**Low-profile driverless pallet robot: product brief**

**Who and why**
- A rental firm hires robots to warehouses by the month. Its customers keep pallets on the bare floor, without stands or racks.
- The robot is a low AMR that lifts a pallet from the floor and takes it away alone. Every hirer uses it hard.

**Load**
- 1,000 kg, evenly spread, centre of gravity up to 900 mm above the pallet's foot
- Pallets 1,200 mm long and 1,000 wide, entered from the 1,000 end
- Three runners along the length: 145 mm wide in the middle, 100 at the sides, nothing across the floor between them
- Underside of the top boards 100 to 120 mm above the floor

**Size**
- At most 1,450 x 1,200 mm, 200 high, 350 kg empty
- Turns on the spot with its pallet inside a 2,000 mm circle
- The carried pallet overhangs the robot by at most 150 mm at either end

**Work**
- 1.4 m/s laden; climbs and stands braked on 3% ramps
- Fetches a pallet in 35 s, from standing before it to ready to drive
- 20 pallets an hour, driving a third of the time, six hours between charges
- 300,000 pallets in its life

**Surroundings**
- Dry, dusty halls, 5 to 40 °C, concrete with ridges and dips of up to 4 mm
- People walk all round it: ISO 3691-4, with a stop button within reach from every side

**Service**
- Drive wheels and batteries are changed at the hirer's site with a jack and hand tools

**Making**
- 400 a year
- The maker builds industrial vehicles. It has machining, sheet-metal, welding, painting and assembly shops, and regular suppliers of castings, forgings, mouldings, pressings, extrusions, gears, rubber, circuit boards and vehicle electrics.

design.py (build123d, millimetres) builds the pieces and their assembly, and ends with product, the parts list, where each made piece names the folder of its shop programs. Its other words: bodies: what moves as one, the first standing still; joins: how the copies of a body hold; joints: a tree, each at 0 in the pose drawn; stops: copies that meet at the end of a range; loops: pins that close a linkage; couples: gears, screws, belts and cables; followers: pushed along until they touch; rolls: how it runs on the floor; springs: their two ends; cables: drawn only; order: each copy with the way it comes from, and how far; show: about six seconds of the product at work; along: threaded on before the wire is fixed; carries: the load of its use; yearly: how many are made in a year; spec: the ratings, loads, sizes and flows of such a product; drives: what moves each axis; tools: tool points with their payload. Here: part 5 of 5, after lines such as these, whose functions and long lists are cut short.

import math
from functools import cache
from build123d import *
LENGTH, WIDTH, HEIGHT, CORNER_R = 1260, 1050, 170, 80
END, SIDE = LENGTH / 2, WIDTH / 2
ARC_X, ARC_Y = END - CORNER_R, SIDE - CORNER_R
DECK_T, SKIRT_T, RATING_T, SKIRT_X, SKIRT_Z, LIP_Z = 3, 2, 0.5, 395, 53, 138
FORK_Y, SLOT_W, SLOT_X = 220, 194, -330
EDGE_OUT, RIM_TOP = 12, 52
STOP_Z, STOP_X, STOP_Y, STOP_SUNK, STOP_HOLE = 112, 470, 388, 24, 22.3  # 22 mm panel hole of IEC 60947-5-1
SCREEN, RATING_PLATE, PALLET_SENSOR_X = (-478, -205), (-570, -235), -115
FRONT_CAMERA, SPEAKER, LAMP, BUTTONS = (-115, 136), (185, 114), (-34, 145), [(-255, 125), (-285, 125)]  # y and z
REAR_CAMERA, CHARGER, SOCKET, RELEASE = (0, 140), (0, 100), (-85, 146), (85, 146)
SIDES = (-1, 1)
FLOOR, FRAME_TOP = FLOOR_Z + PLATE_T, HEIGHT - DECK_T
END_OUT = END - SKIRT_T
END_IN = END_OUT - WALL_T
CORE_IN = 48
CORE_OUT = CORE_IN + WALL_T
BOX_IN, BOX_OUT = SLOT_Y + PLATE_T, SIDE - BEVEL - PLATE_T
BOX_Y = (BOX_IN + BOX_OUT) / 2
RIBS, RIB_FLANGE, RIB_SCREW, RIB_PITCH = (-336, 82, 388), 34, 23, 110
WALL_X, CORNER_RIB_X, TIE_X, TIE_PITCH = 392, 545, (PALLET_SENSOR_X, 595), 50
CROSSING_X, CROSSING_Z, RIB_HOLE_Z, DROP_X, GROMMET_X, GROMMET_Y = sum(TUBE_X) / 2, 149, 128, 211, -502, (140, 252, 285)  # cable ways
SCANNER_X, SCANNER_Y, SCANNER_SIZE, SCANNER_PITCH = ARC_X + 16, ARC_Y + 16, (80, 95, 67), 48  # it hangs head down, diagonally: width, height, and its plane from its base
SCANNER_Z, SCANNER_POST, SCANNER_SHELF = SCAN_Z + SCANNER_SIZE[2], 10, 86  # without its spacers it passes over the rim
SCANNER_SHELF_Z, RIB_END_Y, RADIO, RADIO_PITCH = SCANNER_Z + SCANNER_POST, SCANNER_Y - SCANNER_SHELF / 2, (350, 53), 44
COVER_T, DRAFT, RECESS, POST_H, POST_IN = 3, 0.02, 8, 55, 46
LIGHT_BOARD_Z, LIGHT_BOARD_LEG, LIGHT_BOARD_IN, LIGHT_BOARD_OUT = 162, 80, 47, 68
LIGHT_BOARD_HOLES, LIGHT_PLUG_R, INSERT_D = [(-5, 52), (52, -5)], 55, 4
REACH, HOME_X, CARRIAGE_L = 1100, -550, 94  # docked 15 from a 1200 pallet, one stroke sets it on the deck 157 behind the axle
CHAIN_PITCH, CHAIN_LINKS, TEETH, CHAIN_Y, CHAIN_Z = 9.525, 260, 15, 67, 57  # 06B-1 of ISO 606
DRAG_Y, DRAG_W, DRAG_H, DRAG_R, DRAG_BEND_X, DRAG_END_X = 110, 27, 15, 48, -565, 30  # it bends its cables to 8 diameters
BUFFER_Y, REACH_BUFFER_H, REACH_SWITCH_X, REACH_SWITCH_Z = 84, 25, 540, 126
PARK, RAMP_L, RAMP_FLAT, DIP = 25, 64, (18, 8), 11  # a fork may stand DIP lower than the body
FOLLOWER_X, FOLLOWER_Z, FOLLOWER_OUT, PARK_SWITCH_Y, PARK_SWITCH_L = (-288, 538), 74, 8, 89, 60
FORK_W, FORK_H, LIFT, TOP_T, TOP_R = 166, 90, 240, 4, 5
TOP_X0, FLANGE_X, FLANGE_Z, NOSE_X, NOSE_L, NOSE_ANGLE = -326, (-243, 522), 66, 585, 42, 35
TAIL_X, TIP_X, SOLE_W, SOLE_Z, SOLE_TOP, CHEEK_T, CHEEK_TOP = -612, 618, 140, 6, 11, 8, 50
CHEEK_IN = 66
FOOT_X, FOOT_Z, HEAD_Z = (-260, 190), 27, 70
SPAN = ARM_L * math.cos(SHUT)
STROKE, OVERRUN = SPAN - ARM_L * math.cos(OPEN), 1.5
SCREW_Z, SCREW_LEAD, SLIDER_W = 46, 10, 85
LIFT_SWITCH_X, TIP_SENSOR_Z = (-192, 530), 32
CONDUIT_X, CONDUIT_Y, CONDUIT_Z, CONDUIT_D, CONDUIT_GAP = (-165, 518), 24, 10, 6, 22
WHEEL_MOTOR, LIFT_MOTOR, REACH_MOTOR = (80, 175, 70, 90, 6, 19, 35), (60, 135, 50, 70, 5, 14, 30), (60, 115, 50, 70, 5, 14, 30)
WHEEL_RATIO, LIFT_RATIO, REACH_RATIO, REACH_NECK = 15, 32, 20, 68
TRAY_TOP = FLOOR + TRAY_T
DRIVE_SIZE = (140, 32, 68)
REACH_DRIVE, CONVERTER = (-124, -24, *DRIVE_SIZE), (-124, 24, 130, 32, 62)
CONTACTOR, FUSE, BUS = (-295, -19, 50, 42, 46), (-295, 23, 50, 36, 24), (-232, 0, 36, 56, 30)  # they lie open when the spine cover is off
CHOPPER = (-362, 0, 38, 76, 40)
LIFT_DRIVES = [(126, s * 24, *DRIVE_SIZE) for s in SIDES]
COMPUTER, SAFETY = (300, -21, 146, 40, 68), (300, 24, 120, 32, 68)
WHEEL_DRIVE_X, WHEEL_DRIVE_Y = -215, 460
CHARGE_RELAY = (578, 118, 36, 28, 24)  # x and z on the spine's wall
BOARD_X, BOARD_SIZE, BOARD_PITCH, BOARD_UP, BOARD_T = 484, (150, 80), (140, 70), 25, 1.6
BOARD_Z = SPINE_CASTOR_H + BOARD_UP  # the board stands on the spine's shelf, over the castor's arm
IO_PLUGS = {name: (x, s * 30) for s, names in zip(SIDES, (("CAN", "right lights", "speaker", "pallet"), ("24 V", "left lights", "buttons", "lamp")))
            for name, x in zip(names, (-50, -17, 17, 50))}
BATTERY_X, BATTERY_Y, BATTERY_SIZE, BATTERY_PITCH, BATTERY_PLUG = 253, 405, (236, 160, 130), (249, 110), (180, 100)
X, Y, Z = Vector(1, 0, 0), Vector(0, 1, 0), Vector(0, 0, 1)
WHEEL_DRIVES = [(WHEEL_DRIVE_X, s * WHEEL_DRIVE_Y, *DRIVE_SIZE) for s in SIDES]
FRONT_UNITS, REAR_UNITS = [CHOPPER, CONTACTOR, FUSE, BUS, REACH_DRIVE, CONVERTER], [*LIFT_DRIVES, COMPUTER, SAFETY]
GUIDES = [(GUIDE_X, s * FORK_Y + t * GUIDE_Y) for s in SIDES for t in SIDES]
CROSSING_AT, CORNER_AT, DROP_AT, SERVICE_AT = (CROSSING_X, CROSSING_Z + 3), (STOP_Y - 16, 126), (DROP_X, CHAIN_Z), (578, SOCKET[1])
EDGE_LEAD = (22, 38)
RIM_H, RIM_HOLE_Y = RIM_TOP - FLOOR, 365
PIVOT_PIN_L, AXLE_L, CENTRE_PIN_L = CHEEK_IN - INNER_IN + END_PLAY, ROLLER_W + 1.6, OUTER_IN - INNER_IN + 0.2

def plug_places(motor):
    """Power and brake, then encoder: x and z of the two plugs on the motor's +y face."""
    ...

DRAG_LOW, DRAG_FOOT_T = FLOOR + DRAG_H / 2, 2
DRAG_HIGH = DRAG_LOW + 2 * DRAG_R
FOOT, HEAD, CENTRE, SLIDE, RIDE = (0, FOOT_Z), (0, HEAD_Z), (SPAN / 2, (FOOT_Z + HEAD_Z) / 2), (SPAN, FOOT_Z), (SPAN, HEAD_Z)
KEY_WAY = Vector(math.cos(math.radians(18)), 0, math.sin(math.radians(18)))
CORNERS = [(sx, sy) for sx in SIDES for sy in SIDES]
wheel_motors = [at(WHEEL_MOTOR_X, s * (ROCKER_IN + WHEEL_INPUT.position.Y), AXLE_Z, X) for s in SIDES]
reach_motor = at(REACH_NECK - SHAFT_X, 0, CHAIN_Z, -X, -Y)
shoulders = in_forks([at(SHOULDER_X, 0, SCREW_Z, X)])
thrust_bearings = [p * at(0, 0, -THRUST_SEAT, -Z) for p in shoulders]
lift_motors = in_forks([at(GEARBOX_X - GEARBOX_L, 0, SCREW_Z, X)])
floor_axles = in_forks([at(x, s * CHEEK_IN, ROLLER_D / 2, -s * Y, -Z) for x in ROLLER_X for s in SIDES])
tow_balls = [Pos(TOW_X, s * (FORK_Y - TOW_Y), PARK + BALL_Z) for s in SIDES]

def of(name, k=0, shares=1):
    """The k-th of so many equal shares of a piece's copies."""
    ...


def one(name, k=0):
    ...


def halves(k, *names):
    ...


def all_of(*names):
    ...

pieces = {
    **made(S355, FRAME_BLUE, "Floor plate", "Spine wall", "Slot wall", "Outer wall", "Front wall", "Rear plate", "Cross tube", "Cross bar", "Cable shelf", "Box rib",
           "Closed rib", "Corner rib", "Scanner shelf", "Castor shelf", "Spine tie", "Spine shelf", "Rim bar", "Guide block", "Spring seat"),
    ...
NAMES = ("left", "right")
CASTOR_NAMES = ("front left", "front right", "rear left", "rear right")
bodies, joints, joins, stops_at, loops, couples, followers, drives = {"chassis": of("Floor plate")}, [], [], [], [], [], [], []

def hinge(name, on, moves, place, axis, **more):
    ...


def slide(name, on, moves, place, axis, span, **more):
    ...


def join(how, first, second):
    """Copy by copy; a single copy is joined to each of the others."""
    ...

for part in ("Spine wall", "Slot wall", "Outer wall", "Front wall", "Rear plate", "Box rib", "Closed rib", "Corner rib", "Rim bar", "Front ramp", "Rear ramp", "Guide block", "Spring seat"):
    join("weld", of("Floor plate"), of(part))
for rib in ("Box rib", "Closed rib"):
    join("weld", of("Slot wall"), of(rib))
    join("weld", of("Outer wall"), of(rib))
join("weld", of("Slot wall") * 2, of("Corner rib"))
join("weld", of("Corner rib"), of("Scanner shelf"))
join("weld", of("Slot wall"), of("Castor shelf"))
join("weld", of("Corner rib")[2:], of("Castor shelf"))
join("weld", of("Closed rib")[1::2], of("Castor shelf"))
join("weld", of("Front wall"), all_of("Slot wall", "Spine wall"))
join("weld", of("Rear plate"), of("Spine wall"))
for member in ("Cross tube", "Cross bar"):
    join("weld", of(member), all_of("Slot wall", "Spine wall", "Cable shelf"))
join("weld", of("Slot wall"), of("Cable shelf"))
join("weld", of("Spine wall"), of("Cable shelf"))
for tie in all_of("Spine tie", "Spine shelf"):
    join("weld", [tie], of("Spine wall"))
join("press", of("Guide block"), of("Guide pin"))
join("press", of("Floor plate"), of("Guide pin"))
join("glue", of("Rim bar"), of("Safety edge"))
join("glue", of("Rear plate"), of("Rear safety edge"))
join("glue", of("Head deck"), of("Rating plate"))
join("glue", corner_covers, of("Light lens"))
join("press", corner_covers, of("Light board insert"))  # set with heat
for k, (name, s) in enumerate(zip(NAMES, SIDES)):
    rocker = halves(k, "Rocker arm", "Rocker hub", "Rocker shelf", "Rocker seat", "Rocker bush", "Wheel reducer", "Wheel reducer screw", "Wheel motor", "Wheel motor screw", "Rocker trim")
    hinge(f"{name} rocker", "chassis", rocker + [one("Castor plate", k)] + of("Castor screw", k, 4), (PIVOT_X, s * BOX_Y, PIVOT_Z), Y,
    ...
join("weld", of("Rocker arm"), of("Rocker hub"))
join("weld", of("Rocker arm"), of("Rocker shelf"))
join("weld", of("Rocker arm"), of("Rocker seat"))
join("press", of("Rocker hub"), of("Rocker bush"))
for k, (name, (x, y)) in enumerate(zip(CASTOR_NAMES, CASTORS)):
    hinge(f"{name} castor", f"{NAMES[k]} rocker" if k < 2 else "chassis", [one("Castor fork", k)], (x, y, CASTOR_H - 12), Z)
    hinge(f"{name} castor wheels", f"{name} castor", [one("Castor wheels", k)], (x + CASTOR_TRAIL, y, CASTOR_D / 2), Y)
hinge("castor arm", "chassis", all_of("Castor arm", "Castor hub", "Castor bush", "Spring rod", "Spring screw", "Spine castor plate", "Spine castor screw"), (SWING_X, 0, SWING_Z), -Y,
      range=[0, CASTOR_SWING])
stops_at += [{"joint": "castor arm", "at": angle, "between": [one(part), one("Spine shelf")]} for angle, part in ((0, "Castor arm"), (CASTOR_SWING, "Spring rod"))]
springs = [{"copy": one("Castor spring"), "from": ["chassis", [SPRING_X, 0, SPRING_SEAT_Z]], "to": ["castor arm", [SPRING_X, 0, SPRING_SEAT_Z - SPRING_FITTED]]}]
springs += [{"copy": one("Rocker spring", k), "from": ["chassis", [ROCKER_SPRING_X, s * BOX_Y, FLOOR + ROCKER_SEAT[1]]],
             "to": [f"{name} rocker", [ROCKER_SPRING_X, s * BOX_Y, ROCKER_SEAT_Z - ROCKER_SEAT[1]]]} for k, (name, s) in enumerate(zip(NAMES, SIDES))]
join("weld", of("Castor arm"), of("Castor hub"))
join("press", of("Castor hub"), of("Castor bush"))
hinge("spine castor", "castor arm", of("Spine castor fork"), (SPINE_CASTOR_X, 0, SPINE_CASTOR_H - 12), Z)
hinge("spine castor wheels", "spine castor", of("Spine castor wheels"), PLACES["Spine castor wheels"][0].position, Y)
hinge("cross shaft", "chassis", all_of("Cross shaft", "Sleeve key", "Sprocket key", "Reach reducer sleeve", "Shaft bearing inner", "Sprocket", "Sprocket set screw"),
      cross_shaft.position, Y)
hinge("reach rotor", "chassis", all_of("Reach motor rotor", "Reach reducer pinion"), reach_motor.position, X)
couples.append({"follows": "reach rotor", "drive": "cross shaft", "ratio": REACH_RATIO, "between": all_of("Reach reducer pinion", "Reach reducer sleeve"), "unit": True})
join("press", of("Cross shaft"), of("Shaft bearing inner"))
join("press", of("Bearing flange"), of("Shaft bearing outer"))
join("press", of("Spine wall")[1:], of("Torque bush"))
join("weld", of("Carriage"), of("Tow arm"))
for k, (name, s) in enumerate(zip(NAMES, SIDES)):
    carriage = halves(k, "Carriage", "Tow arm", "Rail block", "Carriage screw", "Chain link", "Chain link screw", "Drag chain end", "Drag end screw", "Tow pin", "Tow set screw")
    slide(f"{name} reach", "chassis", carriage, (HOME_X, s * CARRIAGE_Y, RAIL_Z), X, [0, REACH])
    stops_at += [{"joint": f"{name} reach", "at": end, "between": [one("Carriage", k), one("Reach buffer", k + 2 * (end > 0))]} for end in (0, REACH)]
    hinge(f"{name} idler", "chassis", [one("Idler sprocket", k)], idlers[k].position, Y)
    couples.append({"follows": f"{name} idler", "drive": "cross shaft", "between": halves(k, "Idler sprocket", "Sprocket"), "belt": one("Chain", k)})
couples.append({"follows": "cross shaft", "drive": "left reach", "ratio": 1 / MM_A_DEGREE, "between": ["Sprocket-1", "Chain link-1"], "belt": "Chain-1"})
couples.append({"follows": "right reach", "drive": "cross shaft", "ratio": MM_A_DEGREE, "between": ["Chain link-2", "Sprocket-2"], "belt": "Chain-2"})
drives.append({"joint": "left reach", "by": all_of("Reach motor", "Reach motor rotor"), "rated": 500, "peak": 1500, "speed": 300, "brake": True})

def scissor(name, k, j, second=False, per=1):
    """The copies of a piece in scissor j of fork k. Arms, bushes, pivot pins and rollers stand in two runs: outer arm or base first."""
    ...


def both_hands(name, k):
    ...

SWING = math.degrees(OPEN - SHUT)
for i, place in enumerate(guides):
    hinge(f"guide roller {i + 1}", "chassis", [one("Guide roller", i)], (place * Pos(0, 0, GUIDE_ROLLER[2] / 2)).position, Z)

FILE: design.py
for k, (name, s) in enumerate(zip(NAMES, SIDES)):
    y, ball, base, top = s * FORK_Y, f"{name} float", f"{name} fork base", f"{name} fork top"
    slide(ball, f"{name} reach", [one("Tow ball", k)], tow_balls[k].position, Z, [-PARK, 2])
    followers.append({"joint": ball, "between": [one("Cam follower", 2 * k), one("Front ramp", 2 * k)], "toward": -1})
    bodies[base] = halves(k, "Fork sole", "Conduit", "Fork cheek", "Left fork cheek", "Foot lug", "Bulkhead", "Nose plate", "Tail plate", "Tow block", "Tow bush", "Tow block screw",
                          "Roller axle", "Axle clip", "Lift reducer", "Lift reducer screw", "Lift motor", "Lift motor screw", "Thrust housing", "Housing screw", "Trunnion pin",
                          "Trunnion set screw", "Screw bearing outer", "Thrust bearing seat", "Lift switch", "Lift switch screw", "Tip sensor", "Tip sensor nut")
    bodies[base] += of("Pivot pin", k, 4) + of("Pivot clip", k, 4)
    joints.append({"name": base, "type": "ball", "on": ball, "moves": base, "at": list(tow_balls[k].position), "axis": list(Z),
                   "range": {"tilt": [-2, 2], "lean": [-2, 2], "turn": [-0.25, 0.25]}, "after": {"left reach": REACH}, "holds_by": "load"})
    for i, copy in enumerate(of("Floor roller", k, 2)):
        hinge(f"{name} floor roller {i + 1}", base, [copy], (floor_axles[6 * k + i] * Pos(0, 0, AXLE_L / 2)).position, Y)
    slider = halves(k, "Nut crosshead", "Tip crosshead", "Tie bar", "Ball nut", "Ball nut screw", "Slider pin", "Arm clip", "Spacer ring")
    slide(f"{name} lift", base, slider + of("Track roller", k, 4) + of("Roller bush", k, 4), (FOOT_X[0] + SPAN, y, PARK + FOOT_Z), -X, [0, STROKE])
    stops_at += [{"joint": f"{name} lift", "at": 0, "between": [one("Top rail", k), one("Fork cheek", k)]},
                 {"joint": f"{name} lift", "at": STROKE, "between": [one("Track roller", 4 * k + 1), one("Fork cheek", k)]}]
    hinge(f"{name} lift screw", base, halves(k, "Ball screw", "Screw key", "Coupling", "Lock nut", "Thrust bearing washer", "Screw bearing inner", "Lift reducer shaft"),
          shoulders[k].position, X)
    hinge(f"{name} thrust balls", base, [one("Thrust bearing balls", k)], thrust_bearings[k].position, X)
    hinge(f"{name} lift rotor", base, halves(k, "Lift motor rotor", "Lift reducer pinion"), lift_motors[k].position, X)
    couples.append({"follows": f"{name} lift screw", "drive": f"{name} lift", "ratio": 360 / SCREW_LEAD, "between": halves(k, "Ball screw", "Ball nut"), "unit": True})
    couples.append({"follows": f"{name} lift rotor", "drive": f"{name} lift screw", "ratio": LIFT_RATIO, "between": halves(k, "Lift reducer pinion", "Lift reducer shaft"),
                    "unit": True})
    drives.append({"joint": f"{name} lift", "by": halves(k, "Lift motor", "Lift motor rotor"), "rated": 21600, "peak": 54000, "speed": 15.6, "brake": True})
    for j, x in enumerate(FOOT_X):
        outer, inner = f"{name} outer arms {j + 1}", f"{name} inner arms {j + 1}"
        spot = lambda point: [x + point[0], y, PARK + point[1]]
        riders = scissor("Arm pin", k, j) + scissor("Track roller", k, j, True) + scissor("Roller bush", k, j, True)
        hinge(outer, base, [c for piece in ("Scissor arm", "Arm bush", "Centre pin", "Centre clip") for c in scissor(piece, k, j)] + riders, spot(FOOT), -Y, range=[0, SWING])
        hinge(inner, outer, scissor("Scissor arm", k, j, True) + scissor("Arm bush", k, j, True, 2) + scissor("Centre bush", k, j), spot(CENTRE), Y, range=[0, 2 * SWING])
        if j == 0:
            hinge(top, inner, halves(k, "Fork top", "Top rail", "Left top rail", "Cam follower", "Follower nut", "Follower spacer", "Rear cam follower", "Rear follower nut")
                  + halves(k, "Follower washer", "Head spacer") + of("Pivot pin", 2 + k, 4) + of("Pivot clip", 2 + k, 4), spot(HEAD), -Y, range=[0, SWING])
        else:
            loops.append({"between": [inner, top], "at": spot(HEAD), "axis": list(Y)})
        loops.append({"between": [inner, f"{name} lift"], "at": spot(SLIDE), "axis": list(Y)})
        loops.append({"between": [top, outer], "at": spot(RIDE), "axis": list(Y), "type": "slot", "along": list(X)})
    cheeks, rails = both_hands("Fork cheek", k), both_hands("Top rail", k)
    join("weld", [one("Fork sole", k)], cheeks + halves(k, "Foot lug", "Nose plate", "Tail plate", "Conduit"))
    join("weld", cheeks, [one("Nose plate", k)])
    join("weld", cheeks, [one("Tail plate", k)])
    join("weld", [one("Fork top", k)], rails)
    join("press", cheeks * 2, of("Pivot pin", k, 4))
    join("press", rails * 2, of("Pivot pin", 2 + k, 4))
    join("press", cheeks * 3, of("Roller axle", k, 2))
join("weld", of("Tie bar"), of("Nut crosshead"))
join("weld", of("Tie bar"), of("Tip crosshead"))
outer_arms, inner_arms = of("Scissor arm", 0, 2), of("Scissor arm", 1, 2)
for part in (of("Arm bush")[:8], of("Centre pin"), of("Arm pin")):
    join("press", outer_arms, part)
for part in (of("Arm bush")[8:], of("Centre bush")):
    join("press", inner_arms, part)
join("press", of("Track roller"), of("Roller bush"))
join("press", of("Tow block"), of("Tow bush"))
join("press", of("Thrust housing"), of("Screw bearing outer"))
join("press", of("Ball screw"), of("Screw bearing inner"))


# ---- Order of assembly
def put(copies, way=None, travel=0, **more):
    step = {"put": [copies] if isinstance(copies, str) else list(copies), **more}
    return {**step, "from": list(way), "travel": travel} if way is not None else step


def route(copies, *moves):
    return put(copies, path=[list(m) for m in moves])


def trim(copies):
    """Trim is pushed on round its edge, and a grommet folded through its hole"""
    return put(copies, in_place="wound")


def group(name, *steps):
    return {"group": name, "steps": list(steps)}


def both_sides(copies, travel, way=1):
    """Copies that stand left and right in turn, each put from its own side."""
    return [put(copies[i::2], way * s * Y, travel) for i, s in enumerate(SIDES)]


def frame_steps():
    """The ramps are welded while their outer sides lie open."""
    return [put(of("Floor plate")), put(all_of("Guide block", "Spring seat"), Z, 160), put(all_of("Front ramp", "Rear ramp"), Z, 160),
            put(of("Spine wall"), Z, 160), put(of("Spine shelf"), Z, 160), put(of("Slot wall"), Z, 160),
            put(of("Front wall"), Z, 160), put(of("Rear plate"), Z, 160), put(all_of("Box rib", "Closed rib"), Z, 160), put(of("Outer wall"), Z, 160),
            *both_sides(of("Castor shelf"), 220), put(of("Corner rib"), Z, 160), *both_sides(of("Scanner shelf"), 100),
            put(of("Rim bar"), Z, 160), put(of("Cable shelf"), Z, 60), put(all_of("Cross tube", "Cross bar"), Z, 60), put(of("Spine tie"), Z, 30)]


def rocker_steps(k, s):
    mine = lambda *names: halves(k, *names)
    return [put(mine("Rocker arm")), put(mine("Rocker hub"), Y, 110), put(mine("Rocker shelf", "Rocker seat"), -Z, 90), *both_sides(mine("Rocker bush"), 30), trim(mine("Rocker trim")),
            put(mine("Wheel reducer", "Wheel reducer pinion", "Wheel reducer flange"), -s * Y, 170), put(mine("Wheel reducer screw"), s * Y, 90),
            route(mine("Wheel motor", "Wheel motor rotor"), -40 * X, -150 * s * Y), put(mine("Wheel motor screw"), -X, 200), put(mine("Wheel core", "Wheel tyre"), s * Y, 90),
            put(mine("Wheel screw"), s * Y, 40), put([one(n, k) for n in ("Castor plate", "Castor fork", "Castor wheels")], -Z, 100), put(of("Castor screw", k, 4), Z, 80)]


def reach_steps():
    def by_slot(copies, s, *moves):
        """Up through the fork's slot, and across to the spine."""
        return route(copies, *moves, 150 * s * Y, 60 * X, -150 * Z)

    steps = [group("reach gearmotor", put(all_of("Reach reducer", "Reach reducer pinion", "Reach reducer sleeve")), put(all_of("Reach motor", "Reach motor rotor"), X, 50),
                   put(of("Reach motor screw"), X, 140), put(of("Torque arm"), Y, 20), put(of("Reach reducer screw"), Y, 30)),
             route("@reach gearmotor", 530 * X, 160 * Z),
             group("keyed shaft", put(of("Cross shaft")), put(of("Sleeve key"), KEY_WAY, 20)), route("@keyed shaft", 150 * Y, 50 * Z, 330 * X, 100 * Z),
             by_slot(of("Torque bush"), 1), by_slot(of("Torque screw"), 1), route(of("Idler axle"), 220 * Y, 150 * Z), put(of("Tension screw"), X, 70)]
    for k, s in enumerate(SIDES):
        mine = lambda *names: halves(k, *names)
        steps += [group(f"{NAMES[k]} bearing", put(mine("Bearing flange")), put(mine("Shaft bearing outer", "Shaft bearing inner"), -s * Y, 20)),
                  by_slot(f"@{NAMES[k]} bearing", s), by_slot(mine("Flange screw"), s), by_slot(mine("Sprocket key"), s, 40 * KEY_WAY),
                  by_slot(mine("Sprocket"), s), by_slot(mine("Sprocket set screw"), s, 40 * KEY_WAY),
                  route(mine("Idler sprocket", "Idler ring"), 34 * s * Y, 150 * Z), put(mine("Idler clip"), Z, 140), put(mine("Chain", "Chain link"), in_place="threaded"),
                  route(mine("Chain hood"), 45 * Z, 140 * s * Y, 1300 * X), by_slot(mine("Guard standoff"), s, 35 * s * Y, 45 * Z),
                  route(mine("Chain guard"), 25 * s * Y, 30 * Z, 20 * s * Y, 1300 * X), by_slot(mine("Guard screw"), s, 20 * s * Y, 45 * Z),
                  trim(mine("Drop trim", "Guard trim")),
                  route(mine("Rail", "Rail block"), 140 * s * Y, -140 * Z)]
    return steps


def carriage_steps(k, s):
    mine, block_aside = lambda *names: halves(k, *names), {"aside": {one("Rail block", k): [200, 0, 0]}}
    return [route(mine("Rail screw")[2:], 150 * s * Y, -140 * Z), {**route(mine("Rail screw")[:2], 150 * s * Y, -140 * Z), **block_aside},
            {**route(one("Reach buffer", k), 40 * X, 100 * s * Y, -140 * Z), **block_aside},
            group(f"{NAMES[k]} carriage", put(mine("Carriage")), put(mine("Tow arm"), s * Y, 20)), route(f"@{NAMES[k]} carriage", 80 * s * Y, -140 * Z),
            put(mine("Carriage screw"), s * Y, 120), put(mine("Chain link screw"), s * Y, 120),
            put(mine("Drag chain", "Drag chain end"), in_place="threaded"),  # it is unrolled along the floor plate
            put(mine("Drag chain screw"), Z, 160), route(mine("Drag end screw"), 300 * X, 80 * Z)]


def lift_drive_steps(k):
    """Screw, slider, bearings and gearmotor are built on the bench, and go into the fork as one."""
    name, mine = NAMES[k], lambda *names: halves(k, *names)
    return [group(f"{name} slider", put(mine("Nut crosshead")), put(mine("Tie bar"), X, 20), put(mine("Tip crosshead"), X, 20)),
            group(f"{name} housing", put(mine("Thrust housing")), put(mine("Screw bearing outer", "Screw bearing inner"), X, 30)),
            group(f"{name} gearmotor", put(mine("Bulkhead")), put(mine("Lift reducer", "Lift reducer pinion", "Lift reducer shaft"), -X, 50), put(mine("Lift reducer screw"), X, 40),
                  put(mine("Lift motor", "Lift motor rotor"), -X, 50), put(mine("Lift motor screw"), -X, 150)),
            group(f"{name} lift drive", put(mine("Ball screw", "Ball nut")), put(f"@{name} slider", X, 110), put(mine("Ball nut screw"), -X, 340), put(f"@{name} housing", -X, 100),
                  put(mine("Thrust bearing seat", "Thrust bearing balls", "Thrust bearing washer"), -X, 110), put(mine("Lock nut"), -X, 90), route(mine("Screw key"), 6 * Y, -80 * X),
                  put(mine("Coupling"), -X, 70), put(f"@{name} gearmotor", -X, 40), put(mine("Housing screw"), -X, 260))]


def track_roller(i):
    return group(f"track roller {i + 1}", put(one("Track roller", i)), put(one("Roller bush", i), SIDES[i % 2] * Y, 20))

def fork_steps(k, s):
    name, mine = NAMES[k], lambda *names: halves(k, *names)
    steps = lift_drive_steps(k) + [track_roller(first + 4 * k + i) for first in (0, 8) for i in range(4)]
    top = [put(mine("Fork top")), put(both_hands("Top rail", k), -Z, 80), *both_sides(mine("Follower spacer"), 20), *both_sides(mine("Cam follower", "Rear cam follower"), 30),
           *[route(mine("Follower washer")[i::2], -14 * t * Y, -80 * Z) for i, t in enumerate(SIDES)],
           *[route(mine("Follower nut", "Rear follower nut")[i::2], -14 * t * Y, -80 * Z) for i, t in enumerate(SIDES)], *both_sides(of("Pivot pin", 2 + k, 4), 50),
           *[route(mine("Head spacer")[i::2], -30 * t * Y, -80 * Z) for i, t in enumerate(SIDES)]]
    for j in (0, 1):
        for i, t in enumerate(SIDES):
            part = lambda piece, second=False: scissor(piece, k, j, second)[i]
            tag = f"{name} scissor {j + 1}{'ab'[i]}"
            steps += [group(f"{tag} arm", put(part("Scissor arm", True)), put(scissor("Arm bush", k, j, True, 2)[2 * i:2 * i + 2] + [part("Centre bush")], -t * Y, 20)),
                      group(tag, put(part("Scissor arm")), put(part("Arm bush"), t * Y, 20), put(part("Centre pin"), t * Y, 40), put(part("Arm pin"), -t * Y, 30),
                            put(f"@{tag} arm", -t * Y, 30), put(part("Centre clip"), -t * Y, 20), put(f"@track roller {9 + 4 * k + 2 * j + i}", t * Y, 30))]
            top.append(route(f"@{tag}", -24 * t * Y, -100 * Z))
    steps.append(group(f"{name} top", *top, put(of("Pivot clip", 2 + k, 4), -Z, 80)))
    return steps + [group(
        f"{name} fork", put(mine("Fork sole")), put(mine("Conduit"), Z, 20), put(both_hands("Fork cheek", k), Z, 90), put(mine("Foot lug"), Z, 60), put(mine("Nose plate"), X, 20),
        put(mine("Tail plate"), -X, 20), put(mine("Floor roller"), Z, 100), *both_sides(mine("Roller axle"), 50), put(mine("Axle clip"), Z, 90),
        put(mine("Lift switch"), Z, 90), put(mine("Lift switch screw"), Z, 90), put(mine("Tip sensor"), X, 50), route(mine("Tip sensor nut"), -31 * X, 90 * Z),
        put(f"@{name} lift drive", Z, 100), *both_sides(mine("Trunnion pin"), 50), put(mine("Trunnion set screw"), Z, 40),
        group(f"{name} tow block", put(mine("Tow block")), put(mine("Tow bush", "Tow ball"), Z, 25)), put(f"@{name} tow block", Z, 70), put(mine("Tow block screw"), -s * Y, 40),
        *[route(f"@track roller {4 * k + i + 1}", -12 * SIDES[i % 2] * Y, 90 * Z) for i in range(4)], put(mine("Spacer ring"), Z, 90),
        put(f"@{name} top", Z, 110), *both_sides(of("Pivot pin", k, 4), 50), *both_sides(mine("Slider pin"), 70), put(of("Pivot clip", k, 4) + mine("Arm clip"), -Z, 50))]


def corner_steps(k, sx, sy):
    name, (stop, way) = ("Front", "Rear")[sx > 0] + f" {NAMES[sy > 0]} corner", (k, -X if sx < 0 else sy * Y)
    return [group(name.lower(), put(of(name)), put(of("Light board insert", k, 4), Z, 20), put(one("Light lens", k), (sx * X + sy * Y).normalized(), 30),
                  route(one("Light board", k), -4 * Z, -120 * (sx * X + sy * Y)), put(of("Light board screw", k, 4), -Z, 150),
                  put(one("Stop legend", stop), way, 40), put(one("Stop button", stop), way, 60), put(one("Stop contacts", stop), -way, 40)),
            put("@" + name.lower(), (sx * X + sy * Y).normalized(), 260)]


order = [*frame_steps(), trim(all_of("Crossing trim", "Corner trim", "Plug trim", "Rib grommet", "Shelf grommet", "Service grommet")),
         route(of("Radio"), -5 * X, 30 * Z, -120 * X), route(of("Radio screw"), 30 * X, 160 * Z),
         put(all_of("Rocker buffer", "Rocker spring"), Z, 160), put(of("Buffer screw"), -Z, 30), put(of("Wheel drive"), Z, 160), put(of("Wheel drive screw"), Z, 160)]
for k, s in enumerate(SIDES):
    order += [group(f"{NAMES[k]} rocker", *rocker_steps(k, s)), put(f"@{NAMES[k]} rocker", Z, 180), put(one("Rocker pin", k), s * Y, 220),
              route(one("Keeper plate", k), -8 * Z, 40 * s * Y), put(of("Keeper screw", k, 2), s * Y, 40),
              put([one(n, 2 + k) for n in ("Castor plate", "Castor fork", "Castor wheels")], -Z, 100), put(of("Castor screw", 2 + k, 4), Z, 100)]
order += [group("castor arm", put(of("Castor arm")), put(of("Castor hub"), -X, 20), *both_sides(of("Castor bush"), 20)), route("@castor arm", 40 * Z, -60 * X, 80 * Z),
          route(of("Castor pin"), 130 * Y, 60 * Z, 60 * Y, 60 * Z), put(of("Castor spring"), -Z, 80), put(of("Spring rod"), -Z, 90), put(of("Spring screw"), Z, 100)]
order += [*reach_steps(), route(one("Depth camera"), 7.5 * X, 60 * Z), put(of("Panel screw")[:2], -X, 30), *carriage_steps(0, -1), *carriage_steps(1, 1)]
order += [route(of("Reach buffer")[2:], -10 * X, 80 * Z), route(of("Charge socket"), -30 * X, 60 * Z), put(of("Release button"), X, 40),
          route(one("Depth camera", 1), -90 * X, 60 * Z), route(all_of("Charge block", "Charge pad"), -10 * X, 4 * Z, -80 * X, 100 * Z),
          put(of("Panel screw")[2:], X, 30), put(all_of("Status lamp", "Push button"), -X, 40), route(of("Speaker"), 4 * X, 60 * Z),
          group("power tray", put(of("Power tray")), put(all_of("Brake chopper", "Contactor", "Main fuse", "Bus block", "Converter") + ["Servo drive-1"], Z, 90),
                put(of("Unit screw")[:2 * len(FRONT_UNITS)], Z, 90)),
          route("@power tray", 310 * X, 160 * Z),
          group("control tray", put(of("Control tray")), put(of("Servo drive")[1:] + all_of("Computer", "Safety controller"), Z, 90),
                put(of("Unit screw")[2 * len(FRONT_UNITS):], Z, 90)),
          put("@control tray", Z, 160), put(of("Tray washer"), Z, 160), put(of("Tray screw"), Z, 160), put(all_of("Floor camera", "Battery"), Z, 160),
          put(of("Battery screw"), Z, 160), route(of("Charge relay"), 20 * Y, -60 * X, 100 * Z), route(of("Relay screw"), 45 * Y, -60 * X, 100 * Z),
          put(all_of("Spine castor plate", "Spine castor fork", "Spine castor wheels"), -Z, 100), put(of("Spine castor screw"), Z, 100),
          put(of("Board standoff"), Z, 100), put(of("IO board"), Z, 100), put(of("Board screw"), Z, 100),
          route(one("Reach switch"), -34 * Y, 70 * X, 60 * Z), route(one("Reach switch", 1), -34 * Y, 60 * Z),
          route(one("Reach switch nut"), -24 * Y, 70 * X, 60 * Z), route(one("Reach switch nut", 1), -24 * Y, 60 * Z),
          put(of("Pallet sensor"), Z, 50), route(of("Pallet sensor nut"), -34 * Z, 50 * X, 60 * Z),
          *[route(copy, 9 * Z, 110 * (sx * X + sy * Y)) for copy, (sx, sy) in zip(of("Laser scanner"), CORNERS)],
          *[put(of("Scanner spacer", k, 4), (sx * X + sy * Y).normalized(), 140) for k, (sx, sy) in enumerate(CORNERS)], put(of("Scanner screw"), Z, 50),
          put(of("Sensor screw"), -Z, 30)]
order += [put([one("Guide roller core", i), one("Guide roller", i)], -SIDES[i % 2] * Y, 45) for i in range(len(GUIDES))] + [put(of("Guide pin"), -Z, 40)]
for k, s in enumerate(SIDES):
    order += [route(one("Park switch", k), -75 * s * Y, 100 * Z), route(one("Park switch nut", k), 55 * s * Y, 90 * Z),
              *fork_steps(k, s), put(f"@{NAMES[k]} fork", X, 1300), put(one("Tow pin", k), Z, 160), route(one("Tow set screw", k), 30 * X, 15 * Z, 300 * X, 60 * Z)]
order.append(put(of("Corner standoff"), Z, 160))
for k, (sx, sy) in enumerate(CORNERS):
    order += corner_steps(k, sx, sy)
order += [put(of("Corner screw"), Z, 130), put(of("Front skirt"), -X, 40), put(of("Skirt screw")[8:] + of("Speaker screw"), -X, 30)]
for k, s in enumerate(SIDES):
    order += [put(of("Skirt standoff", k, 2), s * Y, 40), put(one("Side skirt", k), s * Y, 40), put(of("Skirt screw")[4 * k:4 * k + 4], s * Y, 30),
              put(one("Safety edge", k), s * Y, 560)]
order += [put(of("Rear safety edge"), X, 30),
          group("head deck", put(of("Head deck")), put(of("Rating plate"), Z, 20), put(of("Screen"), -Z, 20), put(of("Screen screw"), Z, 20)), put("@head deck", Z, 40),
          put(of("Spine cover"), Z, 70), put(all_of("Left deck", "Right deck"), Z, 30),
          put(of("Deck screw"), Z, 30)]

# ---- Harness
# 51.2 V, 60 A (80 A fuse): two 25.6 V 40 Ah modules in series > main fuse > contactor > bus block > five drives and the brake chopper, each on its own fuse and cable.
# Braking feeds the battery; what a full or parted battery can't take goes to the chopper (1.6 kJ a stop). It starts at 62 V, above the 58.4 V at which the charge ends
# and under the drives' 70 V. If it sticks on, its 43 A open its 25 A fuse; its thermal cut-out drops the contactor through the safety controller.
# Charging, 40 A: charge block > charge relay > 50 A fuse > main fuse. The safety controller closes the relay only at the dock, so the bare pads are dead on the way.
# Charging by hand, 20 A: charge socket > 25 A fuse > main fuse; it wakes a flat battery and gives 24 V to a dead robot.
# 24 V, 10 A: converter, fed by the control fuse ahead of the contactor and switched by the latching push button > computer, safety controller, I/O board;
# these feed their own sensors. 5 V, 0.1 A: regulator on the I/O board. For service, the battery plugs are pulled behind the side skirts.
# Wheel motors (20 A, 60 A peak), their brakes and encoders: wheel drives, by one orange power-and-brake cable and one green encoder cable each, through the rocker.
# Lift motors (11 A, 28 A peak), their brakes and encoders, lift switches and tip sensors: servo drives 2 and 3, by three cables in each drag chain.
# Reach motor (6 A, 18 A peak), its brake and encoder, and the reach switches: servo drive 1.
# The violet lines take CAN, both SS1 and STO channels and 24 V for logic and brakes from the safety controller to the drives. The computer and each module's BMS are on CAN only.
# Stop buttons, safety edges, reset and release buttons (yellow, two channels) and the four laser scanners: safety controller. At a trip the motors brake (SS1 of IEC 61800-5-2);
# only at rest, or after 1.5 s, do the holding brakes close and STO open, and after a stop button or an edge the contactor drops too.
# Speed, direction and the forks' place reach the safety controller too: each wheel's sin/cos encoder through its drive (green), and each fork's park switch (yellow, two channels),
# which sees the front cam follower only when the fork is in and shut. The controller picks the scanners' fields by speed and direction. Unless both forks are parked it
# allows 0.3 m/s at most, and only then does it take the fields that leave out forks and pallet; above that speed it trips.
# While the release button is held, the wheels' brakes are open under STO, and the robot can be pushed.
# Depth cameras, floor camera, screen and radio (blue, data and 24 V): computer. Lights, speaker, lamp, pallet sensor and the reset button's third contact (grey): I/O board.
# There is no fan: the 60 W lost in the spine warm its steel by under 10 K. Looms are tied to the cable shelves and the drag chains' combs; the ties are left out
RED, BLACK, ORANGE, GREEN, VIOLET, YELLOW, BLUE, GREY = (f"{c} plastic" for c in ("red", "black", "orange", "green", "purple", "yellow", "blue", "grey"))
BEND, UNDER_TUBE, TRUNK_Z, LINK_TOP, OVER_CROSSING, DUCT_X = 3.5, 131, 153, 112, 153.5, 365
DUCT_LANES = {"link": (507.1, 155.8), "main": (515.2, 153.6), "battery data": (520.8, 150), "scanner": (505.5, 163.9), "lights": (510, 162.2), "stops": (514.3, 160)}  # y and z
TURN_X, FORK_LEAD_Z = (-505, -498, -491), 122  # where the three cables leave the carriage for the fork: at full reach the last is 11 short of the rear plate
cables = []


def lead(d, finish, *way):
    """A cable along straight runs, each corner bent to 3.5 diameters or to the point's fourth number. A body's name holds the points after it."""
    body, points = "chassis", []
    for item in way:
        if isinstance(item, str):
            body = item
        else:
            points.append((body, Vector(*item[:3]), item[3] if item[3:] else BEND * d))
    runs = [(b - a).normalized() for (_, a, _), (_, b, _) in zip(points, points[1:])]
    through = [(*points[0][:2], runs[0])]
    for (body, p, r), before, after in zip(points[1:], runs, runs[1:]):
        t = r * math.tan(math.radians(before.get_angle(after)) / 2)
        through += [(body, p - before * t, before), (body, p + after * t, after)] if t > 0.01 else [(body, p, after)]
    through.append((*points[-1][:2], runs[-1]))
    through = [a for a, b in zip(through, through[1:]) if (a[1] - b[1]).length > 0.3] + through[-1:]
    cables.append({"d": d, "finish": finish, "through": [[body, list(p), list(v)] for body, p, v in through]})


def terminal(unit, x, y=0, base=TRAY_TOP):
    return unit[0] + x, unit[1] + y, base + unit[4] + 8


def io_plug(name):
    return BOARD_X + IO_PLUGS[name][0], IO_PLUGS[name][1], BOARD_Z + BOARD_T


def over(point, z):
    return *point[:2], z


def hoop(d, finish, a, b, z):
    lead(d, finish, a, over(a, z), over(b, z), b)


def trunk(start, y, layer):
    """Up from a terminal, along the top of the spine in lane y, and down to pass under the cross bar."""
    high, low = TRUNK_Z - 7 * layer, UNDER_TUBE - 7 * layer
    return [start, over(start, high), (start[0] - 70, y, high), (-255, y, high), (-310, y, low)]


def crossing(way, x, s, z=CROSSING_Z):
    """On from the spine, up between cross tube and cross bar and toward side s."""
    return [*way, (x, *way[-1][1:]), (x, s * (CORE_IN - 6), z)]


def duct(s, lane, x0=-DUCT_X, x1=DUCT_X):
    """Along the top of the gap behind the skirt, over the wheel's way out."""
    return [(x, s * DUCT_LANES[lane][0], DUCT_LANES[lane][1]) for x in (x0, x1)]


def to_battery(s, lane, pole):
    z = BATTERY_PLUG[1] + 8 * pole
    return [*duct(s, lane, -330, 90 + 15 * pole), *[(BATTERY_PLUG[0], s * y, z) for y in (SIDE - SKIRT_T - 4.5, BATTERY_Y + BATTERY_SIZE[1] / 2 + 1.5)]]


def battery_lead(x, s, lane, pole):
    """On from the crossing."""
    return [(x, s * DUCT_LANES[lane][0], CROSSING_Z), *to_battery(s, lane, pole)]


def to_front(x, top, grommet_y, y, z, end):
    """From the crossing, through a grommet and under the cross tube to the back of a fitting."""
    return [(x, grommet_y, top), (x - 24, grommet_y, z), (end + 30 - END_IN, y, z), (end - END_IN, y, z)]


def plugs(place, motor):
    return [(place * Pos(x, motor[0] / 2 + 8, z - 9)).position for x, z in plug_places(motor)]


# Power
for finish, start, s, pole in ((RED, terminal(FUSE, 8, -8), -1, 1), (BLACK, terminal(BUS, -8, -15), 1, -1)):
    lead(8, finish, *crossing([start, over(start, UNDER_TUBE - 8)], -434, s), *battery_lead(-434, s, "main", pole))
lead(8, BLACK, *reversed(battery_lead(-424, -1, "link", -1)), *battery_lead(-424, 1, "link", 1))
hoop(8, RED, terminal(FUSE, -12, 5), terminal(CONTACTOR, -12, -13), LINK_TOP)
hoop(8, RED, terminal(CONTACTOR, 12, -13), terminal(BUS, 9, -21), LINK_TOP)
hoop(7, BLACK, terminal(BUS, 9, -11), terminal(REACH_DRIVE, -48), UNDER_TUBE)
hoop(3, RED, terminal(FUSE, 18, 10), terminal(CONVERTER, -55, 7), LINK_TOP)
hoop(3, BLACK, terminal(BUS, 12, 4), terminal(CONVERTER, -55, -9), LINK_TOP)
start, end = terminal(BUS, -8, 22), terminal(CHOPPER, 8, 32)
lead(5, BLACK, start, over(start, 96), (FUSE[0] + 25, 41, 96), (FUSE[0] - 25, 41, 96), over(end, 96), end)
for s, drive, start in zip(SIDES, LIFT_DRIVES, (terminal(BUS, 9, 13), terminal(BUS, 9, 21))):
    end = terminal(drive, -58, -11 * s)
    lead(7, BLACK, start, over(start, 139), (PALLET_SENSOR_X, 18 * s, 139), over(end, 139), end)
relay_x, relay_y, relay_z = CHARGE_RELAY[0], CHARGE_RELAY[4] + 8 - CORE_IN, CHARGE_RELAY[1]
lead(6, RED, (END_IN - 16, 12, relay_z - 8), (relay_x + 7, 12, relay_z - 8), (relay_x + 7, relay_y, relay_z - 8))
for finish, y, start, end in ((RED, 6, [(relay_x - 7, relay_y, 119), (relay_x - 7, 6, 119)], terminal(FUSE, 6, 5)),
                              (BLACK, -3.5, [(END_IN - 16, -3.5, CHARGER[1]), (relay_x + 4, -3.5, CHARGER[1]), (relay_x - 22, -3.5, 114)], terminal(BUS, -8, 14))):
    lead(6, finish, *start, (END_IN - 110, y, 119), (BUS[0] + 60, y, 119), over(end, 119), end)
end = terminal(FUSE, 19, -12)
for finish, t, rest in ((RED, -1, [(relay_x - 3, -12, SOCKET[1]), (END_IN - 120, -12, 125), (BOARD_X - 75, 1, 112), (BUS[0] + 60, 1, 112), over(end, 100), end]),
                        (BLACK, 1, [(relay_x + 3, -25, SOCKET[1]), (relay_x + 8, 30, 110), (END_IN - 16, 30, 110)])):
    x, y, z = SERVICE_AT[0] + 3 * t, SOCKET[0] + 6 * t, SOCKET[1]
    lead(5, finish, (END_IN - 20, y, z), (x, y, z), *rest)
hoop(5, RED, terminal(CONVERTER, 55, -8), terminal(COMPUTER, -62, 10), 127)
hoop(5, RED, terminal(CONVERTER, 45, 0), terminal(SAFETY, -50, 0), 127)
hoop(5, RED, terminal(CONVERTER, 35, 9), io_plug("24 V"), 133)

# Control
hoop(6, VIOLET, terminal(COMPUTER, 12, -2), terminal(SAFETY, 12), 127)
hoop(6, VIOLET, terminal(SAFETY, -40, -8), terminal(LIFT_DRIVES[1], -12, -8), 139)
hoop(6, VIOLET, terminal(LIFT_DRIVES[1], -25), terminal(LIFT_DRIVES[0], -25), 127)
hoop(6, VIOLET, terminal(LIFT_DRIVES[0], -40, -8), terminal(REACH_DRIVE, 55, -8), 127)
hoop(5, VIOLET, terminal(COMPUTER, 62, -9), io_plug("CAN"), 124)
hoop(4, YELLOW, terminal(SAFETY, -30, -10), terminal(CONTACTOR, 16, 14), 120)
start = terminal(SAFETY, 52, -8)
lead(4, YELLOW, start, over(start, 126), (relay_x - 9, start[1], 126), (relay_x - 9, relay_y, 126))
start, end = terminal(SAFETY, -55, -10), terminal(CHOPPER, 8, 0)
lead(3, YELLOW, start, over(start, 122), (start[0] - 50, 0, 104), (BUS[0] + 60, 0, 104), (BUS[0] - 20, 0, 88), over(end, 88), end)
start = terminal(SAFETY, 55, 10)
lead(4, YELLOW, start, over(start, 140), (BOARD_X - 70, 22, 140), (SERVICE_AT[0], 22, RELEASE[1]), (SERVICE_AT[0], *RELEASE), (END_OUT - 22, *RELEASE))
start = terminal(SAFETY, 48, 10)
lead(4, YELLOW, start, over(start, 134), (BOARD_X - 70, EDGE_LEAD[0], 134), (END_IN - 23, EDGE_LEAD[0], 134), (END_IN - 23, *EDGE_LEAD), (END_OUT, *EDGE_LEAD))
lead(4, YELLOW, *crossing(trunk(terminal(SAFETY, -10, 8), -37, 1), -497, -1, 154), *to_front(-493, CROSSING_Z, -GROMMET_Y[1] - 5, BUTTONS[0][0] - 4, BUTTONS[0][1], 16))
lead(5, BLUE, *crossing(trunk(terminal(COMPUTER, 25, -4), -31, 1), -504, 1, 155), (-504, RADIO[0] - 20, 155), (-515, RADIO[0], 128), (-CORNER_RIB_X - 18, RADIO[0], 128),
     (-CORNER_RIB_X - 18, RADIO[0], RADIO[1] + 27))
hoop(5, BLUE, (0, -12, FLOOR + 72), terminal(COMPUTER, -52, 2), 133)
lead(5, BLUE, (END_IN - 16, 6, REAR_CAMERA[1]), over(terminal(COMPUTER, 62, 11), REAR_CAMERA[1]), terminal(COMPUTER, 62, 11))
lead(3, GREY, (PALLET_SENSOR_X + 7.5, 0, 132), (BOARD_X, 0, 132), over(io_plug("pallet"), 132), io_plug("pallet"))
lead(4, GREY, *trunk(io_plug("lamp"), 43, 1), (-420, 43, 124), (-500, LAMP[0], 118), (13 - END_IN, LAMP[0], 118), (13 - END_IN, LAMP[0], LAMP[1] - 6.5))
lead(4, GREY, *crossing(trunk(io_plug("buttons"), 43, 0), -492, -1, 154), *to_front(-492, 154, -GROMMET_Y[1], *BUTTONS[0], 16))
lead(4, GREY, *crossing(trunk(terminal(CONVERTER, -20, 8), 13, 1), -488, -1, 154), *to_front(-488, 154, -GROMMET_Y[2], *BUTTONS[1], 16))
lead(4, GREY, *crossing(trunk(io_plug("speaker"), -43, 0), -494, 1), *to_front(-494, CROSSING_Z, GROMMET_Y[1], SPEAKER[0] + 38, 127, 20))
lead(5, BLUE, *crossing(trunk(terminal(COMPUTER, 45, 12), 37, 1), -492, -1), *to_front(-492, CROSSING_Z, -GROMMET_Y[0], FRONT_CAMERA[0] - 25, 128, 16))
lead(4, BLUE, *crossing(trunk(terminal(COMPUTER, 35, 12), 31, 1), -504, -1), (-504, SCREEN[1] + 110, CROSSING_Z), (-504, SCREEN[1] + 85, FRAME_TOP - 6),
     (-504, SCREEN[1] + 66, FRAME_TOP - 6))

# Reach
for d, finish, plug, x in zip((7, 6), (ORANGE, GREEN), plugs(reach_motor, REACH_MOTOR), (-20, -8)):
    start = terminal(REACH_DRIVE, x, 4)
    lead(d, finish, start, over(start, UNDER_TUBE), (-300, plug.Y, 121), (-395, plug.Y, plug.Z + 2), (plug.X, plug.Y, plug.Z + 2))
for e in SIDES:
    end, x = terminal(REACH_DRIVE, 40 * e, -10), e * REACH_SWITCH_X
    lead(3, GREY, (x, CORE_OUT - 26.5, REACH_SWITCH_Z), (x, 5 - CORE_IN, 117), (end[0] + 40 * e, 5 - CORE_IN, 117), over(end, 117), end)

for k, (name, s) in enumerate(zip(NAMES, SIDES)):
    # Wheel drive and its motor
    start, end = terminal(BUS, -8, -5 * s), terminal(WHEEL_DRIVES[k], -45, 5 * s, FLOOR)
    lead(9, BLACK, *crossing([start, over(start, UNDER_TUBE)], -446, s), (-446, end[1], CROSSING_Z), over(end, 133), end)
    start, end = terminal(REACH_DRIVE, -32, 10) if s < 0 else terminal(SAFETY, -20, 8), terminal(WHEEL_DRIVES[k], -20, -6 * s, FLOOR)
    lead(6, VIOLET, *crossing(trunk(start, -19 * s, 0), -456, s), (-456, end[1], CROSSING_Z), over(end, 123), end)
    start = terminal(WHEEL_DRIVES[k], -58, 11 * s, FLOOR)
    lead(4, VIOLET, start, over(start, 121), (-WALL_X - 12, start[1], 121), (-WALL_X - 12, s * (SIDE - 12), 121), *to_battery(s, "battery data", 0))
    end = terminal(WHEEL_DRIVES[k], -8, 0, FLOOR)
    lead(5, GREEN, *crossing(trunk(terminal(SAFETY, -34 + 4 * s, 4), -19 * s, 1), -452, s, OVER_CROSSING), (-452, s * BOX_Y, OVER_CROSSING), (-452, end[1] + 4 * s, 158),
         (-405, end[1] + 4 * s, 158), (-350, end[1] + 4 * s, 139), over(end, 139), end)
    x, y, z = FOLLOWER_X[0], s * (FORK_Y + PARK_SWITCH_Y + PARK_SWITCH_L - 2), PARK + FOLLOWER_Z
    lead(4, YELLOW, *crossing(trunk(terminal(SAFETY, -44 + 3 * s, 9), -13 * s, 0), -440, s, OVER_CROSSING), (-440, s * BOX_IN, OVER_CROSSING),
         *[(u, s * (BOX_Y - RIB_PITCH / 2), v) for u, v in ((-440, 156), (-405, 156), (-360, RIB_HOLE_Z), (-320, RIB_HOLE_Z))], (x, y, RIB_HOLE_Z), (x, y, z + 7.5))
    for d, finish, plug, x in zip((9, 6), (ORANGE, GREEN), plugs(wheel_motors[k], WHEEL_MOTOR), (-276, -258)):
        lead(d, finish, (x, s * (WHEEL_DRIVE_Y - 13), FLOOR + DRIVE_SIZE[2] + 4), f"{name} rocker", (x, plug.Y, plug.Z), tuple(plug))

    # Lights, stop buttons, safety edge and the units in the corners
    plug_x, plug_y, under = ARC_X + LIGHT_PLUG_R / math.sqrt(2), s * (ARC_Y + LIGHT_PLUG_R / math.sqrt(2)), 144
    to_light = lambda e, shift: [(e * (plug_x + shift), plug_y - s * shift, z) for z in (under, LIGHT_BOARD_Z - BOARD_T)]
    lead(4, GREY, *crossing(trunk(io_plug(f"{name} lights"), -37 * s, 0), -464, s), (-464, s * 420, CROSSING_Z), (-464, plug_y - 8 * s, under - 2), *to_light(-1, 1.4))
    lead(4, GREY, *to_light(-1, -1.4)[::-1], (-500, plug_y + 3 * s, under), (-440, s * (SIDE - 15), 158), (-400, s * (SIDE - 15), 158), *duct(s, "lights"), (400, s * (SIDE - 15), 158),
         (440, s * (SIDE - 15), 158), (500, plug_y, under), *to_light(1, 0))
    front, rear = STOP_SUNK + COVER_T + 36 - END, SIDE - STOP_SUNK - 31
    lead(5, YELLOW, *crossing(trunk(terminal(SAFETY, 30 + 5 * s, -8), -31 * s, 0), -484, s), (-484, s * (BOX_IN + 12), CROSSING_Z), (-525, s * (STOP_Y - 8), 130),
         (front, s * (STOP_Y - 8), STOP_Z + 4))
    lead(5, YELLOW, (front, s * (STOP_Y + 8), STOP_Z + 3), (-520, s * (STOP_Y + 8), STOP_Z + 3), (-500, s * 450, 133), (-490, s * (SIDE - 25), 133), (-435, s * (SIDE - 10), 157),
         (-400, s * (SIDE - 10), 157), *duct(s, "stops"), (425, s * (SIDE - 18), 135), (425, s * rear, STOP_Z), (STOP_X - 15, s * rear, STOP_Z))
    lead(4, YELLOW, (STOP_X, s * (rear - 8), STOP_Z + 4), (STOP_X, s * RIM_HOLE_Y, 120), (575, s * RIM_HOLE_Y, 120), (575, s * RIM_HOLE_Y, FLOOR + RIM_H / 2),
         (END_OUT, s * RIM_HOLE_Y, FLOOR + RIM_H / 2))
    to_scanner = lambda e: [(e * (SCANNER_X - back), s * (SCANNER_Y - back), SCANNER_Z - drop) for back, drop in ((56, 5), (SCANNER_SIZE[0] / 2 / math.sqrt(2), 10))]
    lead(5, BLUE, *crossing(trunk(terminal(SAFETY, 46 + 4 * s, 1), -25 * s, 0), -474, s), (-474, s * (BOX_Y - 30), CROSSING_Z), *to_scanner(-1))
    lead(5, BLUE, *crossing(trunk(terminal(SAFETY, 30 + 4 * s, 1), -25 * s, 1), -469, s), (-469, s * (BOX_Y + 40), CROSSING_Z), (-450, s * (SIDE - 30), 158),
         (-400, s * (SIDE - 19), 158), *duct(s, "scanner"), (400, s * (SIDE - 19), 157), (425, s * (SIDE - 19), 157), (445, s * (BOX_Y + 10), 140), *to_scanner(1))

    # Through the drag chain to the fork: the cable of the nearer plug takes the outer lane, and turns off first
    carriage, fork, y, floor = f"{name} reach", f"{name} fork base", s * FORK_Y, PARK + SOLE_TOP + 2.2
    (near, far), sensors, sunk = LIFT_SWITCH_X, y + CONDUIT_Y, PARK + CONDUIT_Z
    motor = list(zip((ORANGE, GREEN), plugs(lift_motors[k], LIFT_MOTOR)))[::-s]
    over_cheek = lambda x: (x, s * (FORK_Y - CHEEK_IN), FORK_LEAD_Z)
    ends = [(6, finish, offset_y, x, [over_cheek(x), (x, plug.Y, plug.Z), (plug.X + 18, plug.Y, plug.Z)]) for (finish, plug), offset_y, x in zip(motor, (7, 0), TURN_X)]
    x, beside = TURN_X[2], y - s * 44
    ends.append((4, GREY, -7, x, [over_cheek(x), (x, beside, FORK_LEAD_Z - 4), (x, beside, floor), (x + 20, sensors, floor), (near - 9, sensors, floor), (near - 9, y + 9, floor)]))
    for d, finish, offset_y, turn_x, rest in ends:
        lane, x = s * (DRAG_Y + offset_y), DROP_X + offset_y
        start = terminal(LIFT_DRIVES[k], 30 + offset_y, s * offset_y)
        lead(d, finish, start, over(start, UNDER_TUBE), (x, start[1], UNDER_TUBE), (x, start[1], CHAIN_Z), (x, lane, CHAIN_Z), (DRAG_END_X + 80, lane, DRAG_LOW),
             (DRAG_END_X, lane, DRAG_LOW),
             carriage, *[(DRAG_BEND_X - DRAG_R, lane, z, DRAG_R) for z in (DRAG_LOW, DRAG_HIGH)], (turn_x, lane, DRAG_HIGH), fork, *rest)
    lead(3, GREY, fork, (near, y + 9, floor), (near, sensors, floor), (CONDUIT_X[0] - 4, sensors, sunk), (CONDUIT_X[1] + 5, sensors, sunk), (far + 6, sensors, floor),
         (far + 36, sensors, floor), (far + 36, y, floor), (far + 15, y, floor))
    lead(3, GREY, fork, (far + 8, y - 9, floor + 3), (far + 8, y - 21, floor + 3), (TIP_X - 32, y - 21, PARK + TIP_SENSOR_Z), (TIP_X - 32, y - 7.5, PARK + TIP_SENSOR_Z))


def lifts(stroke):
    """Both forks lift together, and stay level on their balls."""
    return {joint: value for name in NAMES for joint, value in ((f"{name} lift", stroke), *((f"{name} fork base.{way}", 0) for way in ("tilt", "lean", "turn")))}


product = {
    "name": "Low-profile pallet robot with extending lift forks",
    "yearly": 400,
    "pieces": pieces,
    "bodies": bodies,
    "joins": joins,
    "joints": joints,
    "stops": stops_at,
    "loops": loops,
    "couples": couples,
    "followers": followers,
    "springs": springs,
    "drives": drives,
    "tools": [{"on": one("Fork top", k), "at": [(TOP_X0 + TIP_X) / 2, s * FORK_Y, PARK + FORK_H], "payload_kg": 500} for k, s in enumerate(SIDES)],
    "rolls": {"along": [1, 0, 0], "wheels": [[f"{name} wheel", one("Wheel tyre", k)] for k, name in enumerate(NAMES)]
              + [[f"{name} castor wheels", one("Castor wheels", k)] for k, name in enumerate(CASTOR_NAMES)] + [["spine castor wheels", one("Spine castor wheels")]]},
    "cables": cables,
    "order": order,
    "carries": [{"on": all_of("Left deck", "Right deck", "Spine cover"), "newtons": 9810}],
    "spec": {"size": [LENGTH + 2 * EDGE_OUT, WIDTH + 2 * EDGE_OUT, HEIGHT], "grams": 300000, "volts": 51.2, "watts": 2500},
    "show": [{"light": True, "seconds": 0.2},
             {"move": {"left reach": REACH}, "seconds": 1.3},
             {"move": lifts(STROKE), "seconds": 1.3},
             {"move": {"left reach": 0, "roll": REACH}, "seconds": 1.3},
             {"move": lifts(0), "seconds": 1},
             {"move": {"roll": 0}, "seconds": 1.2}],
}
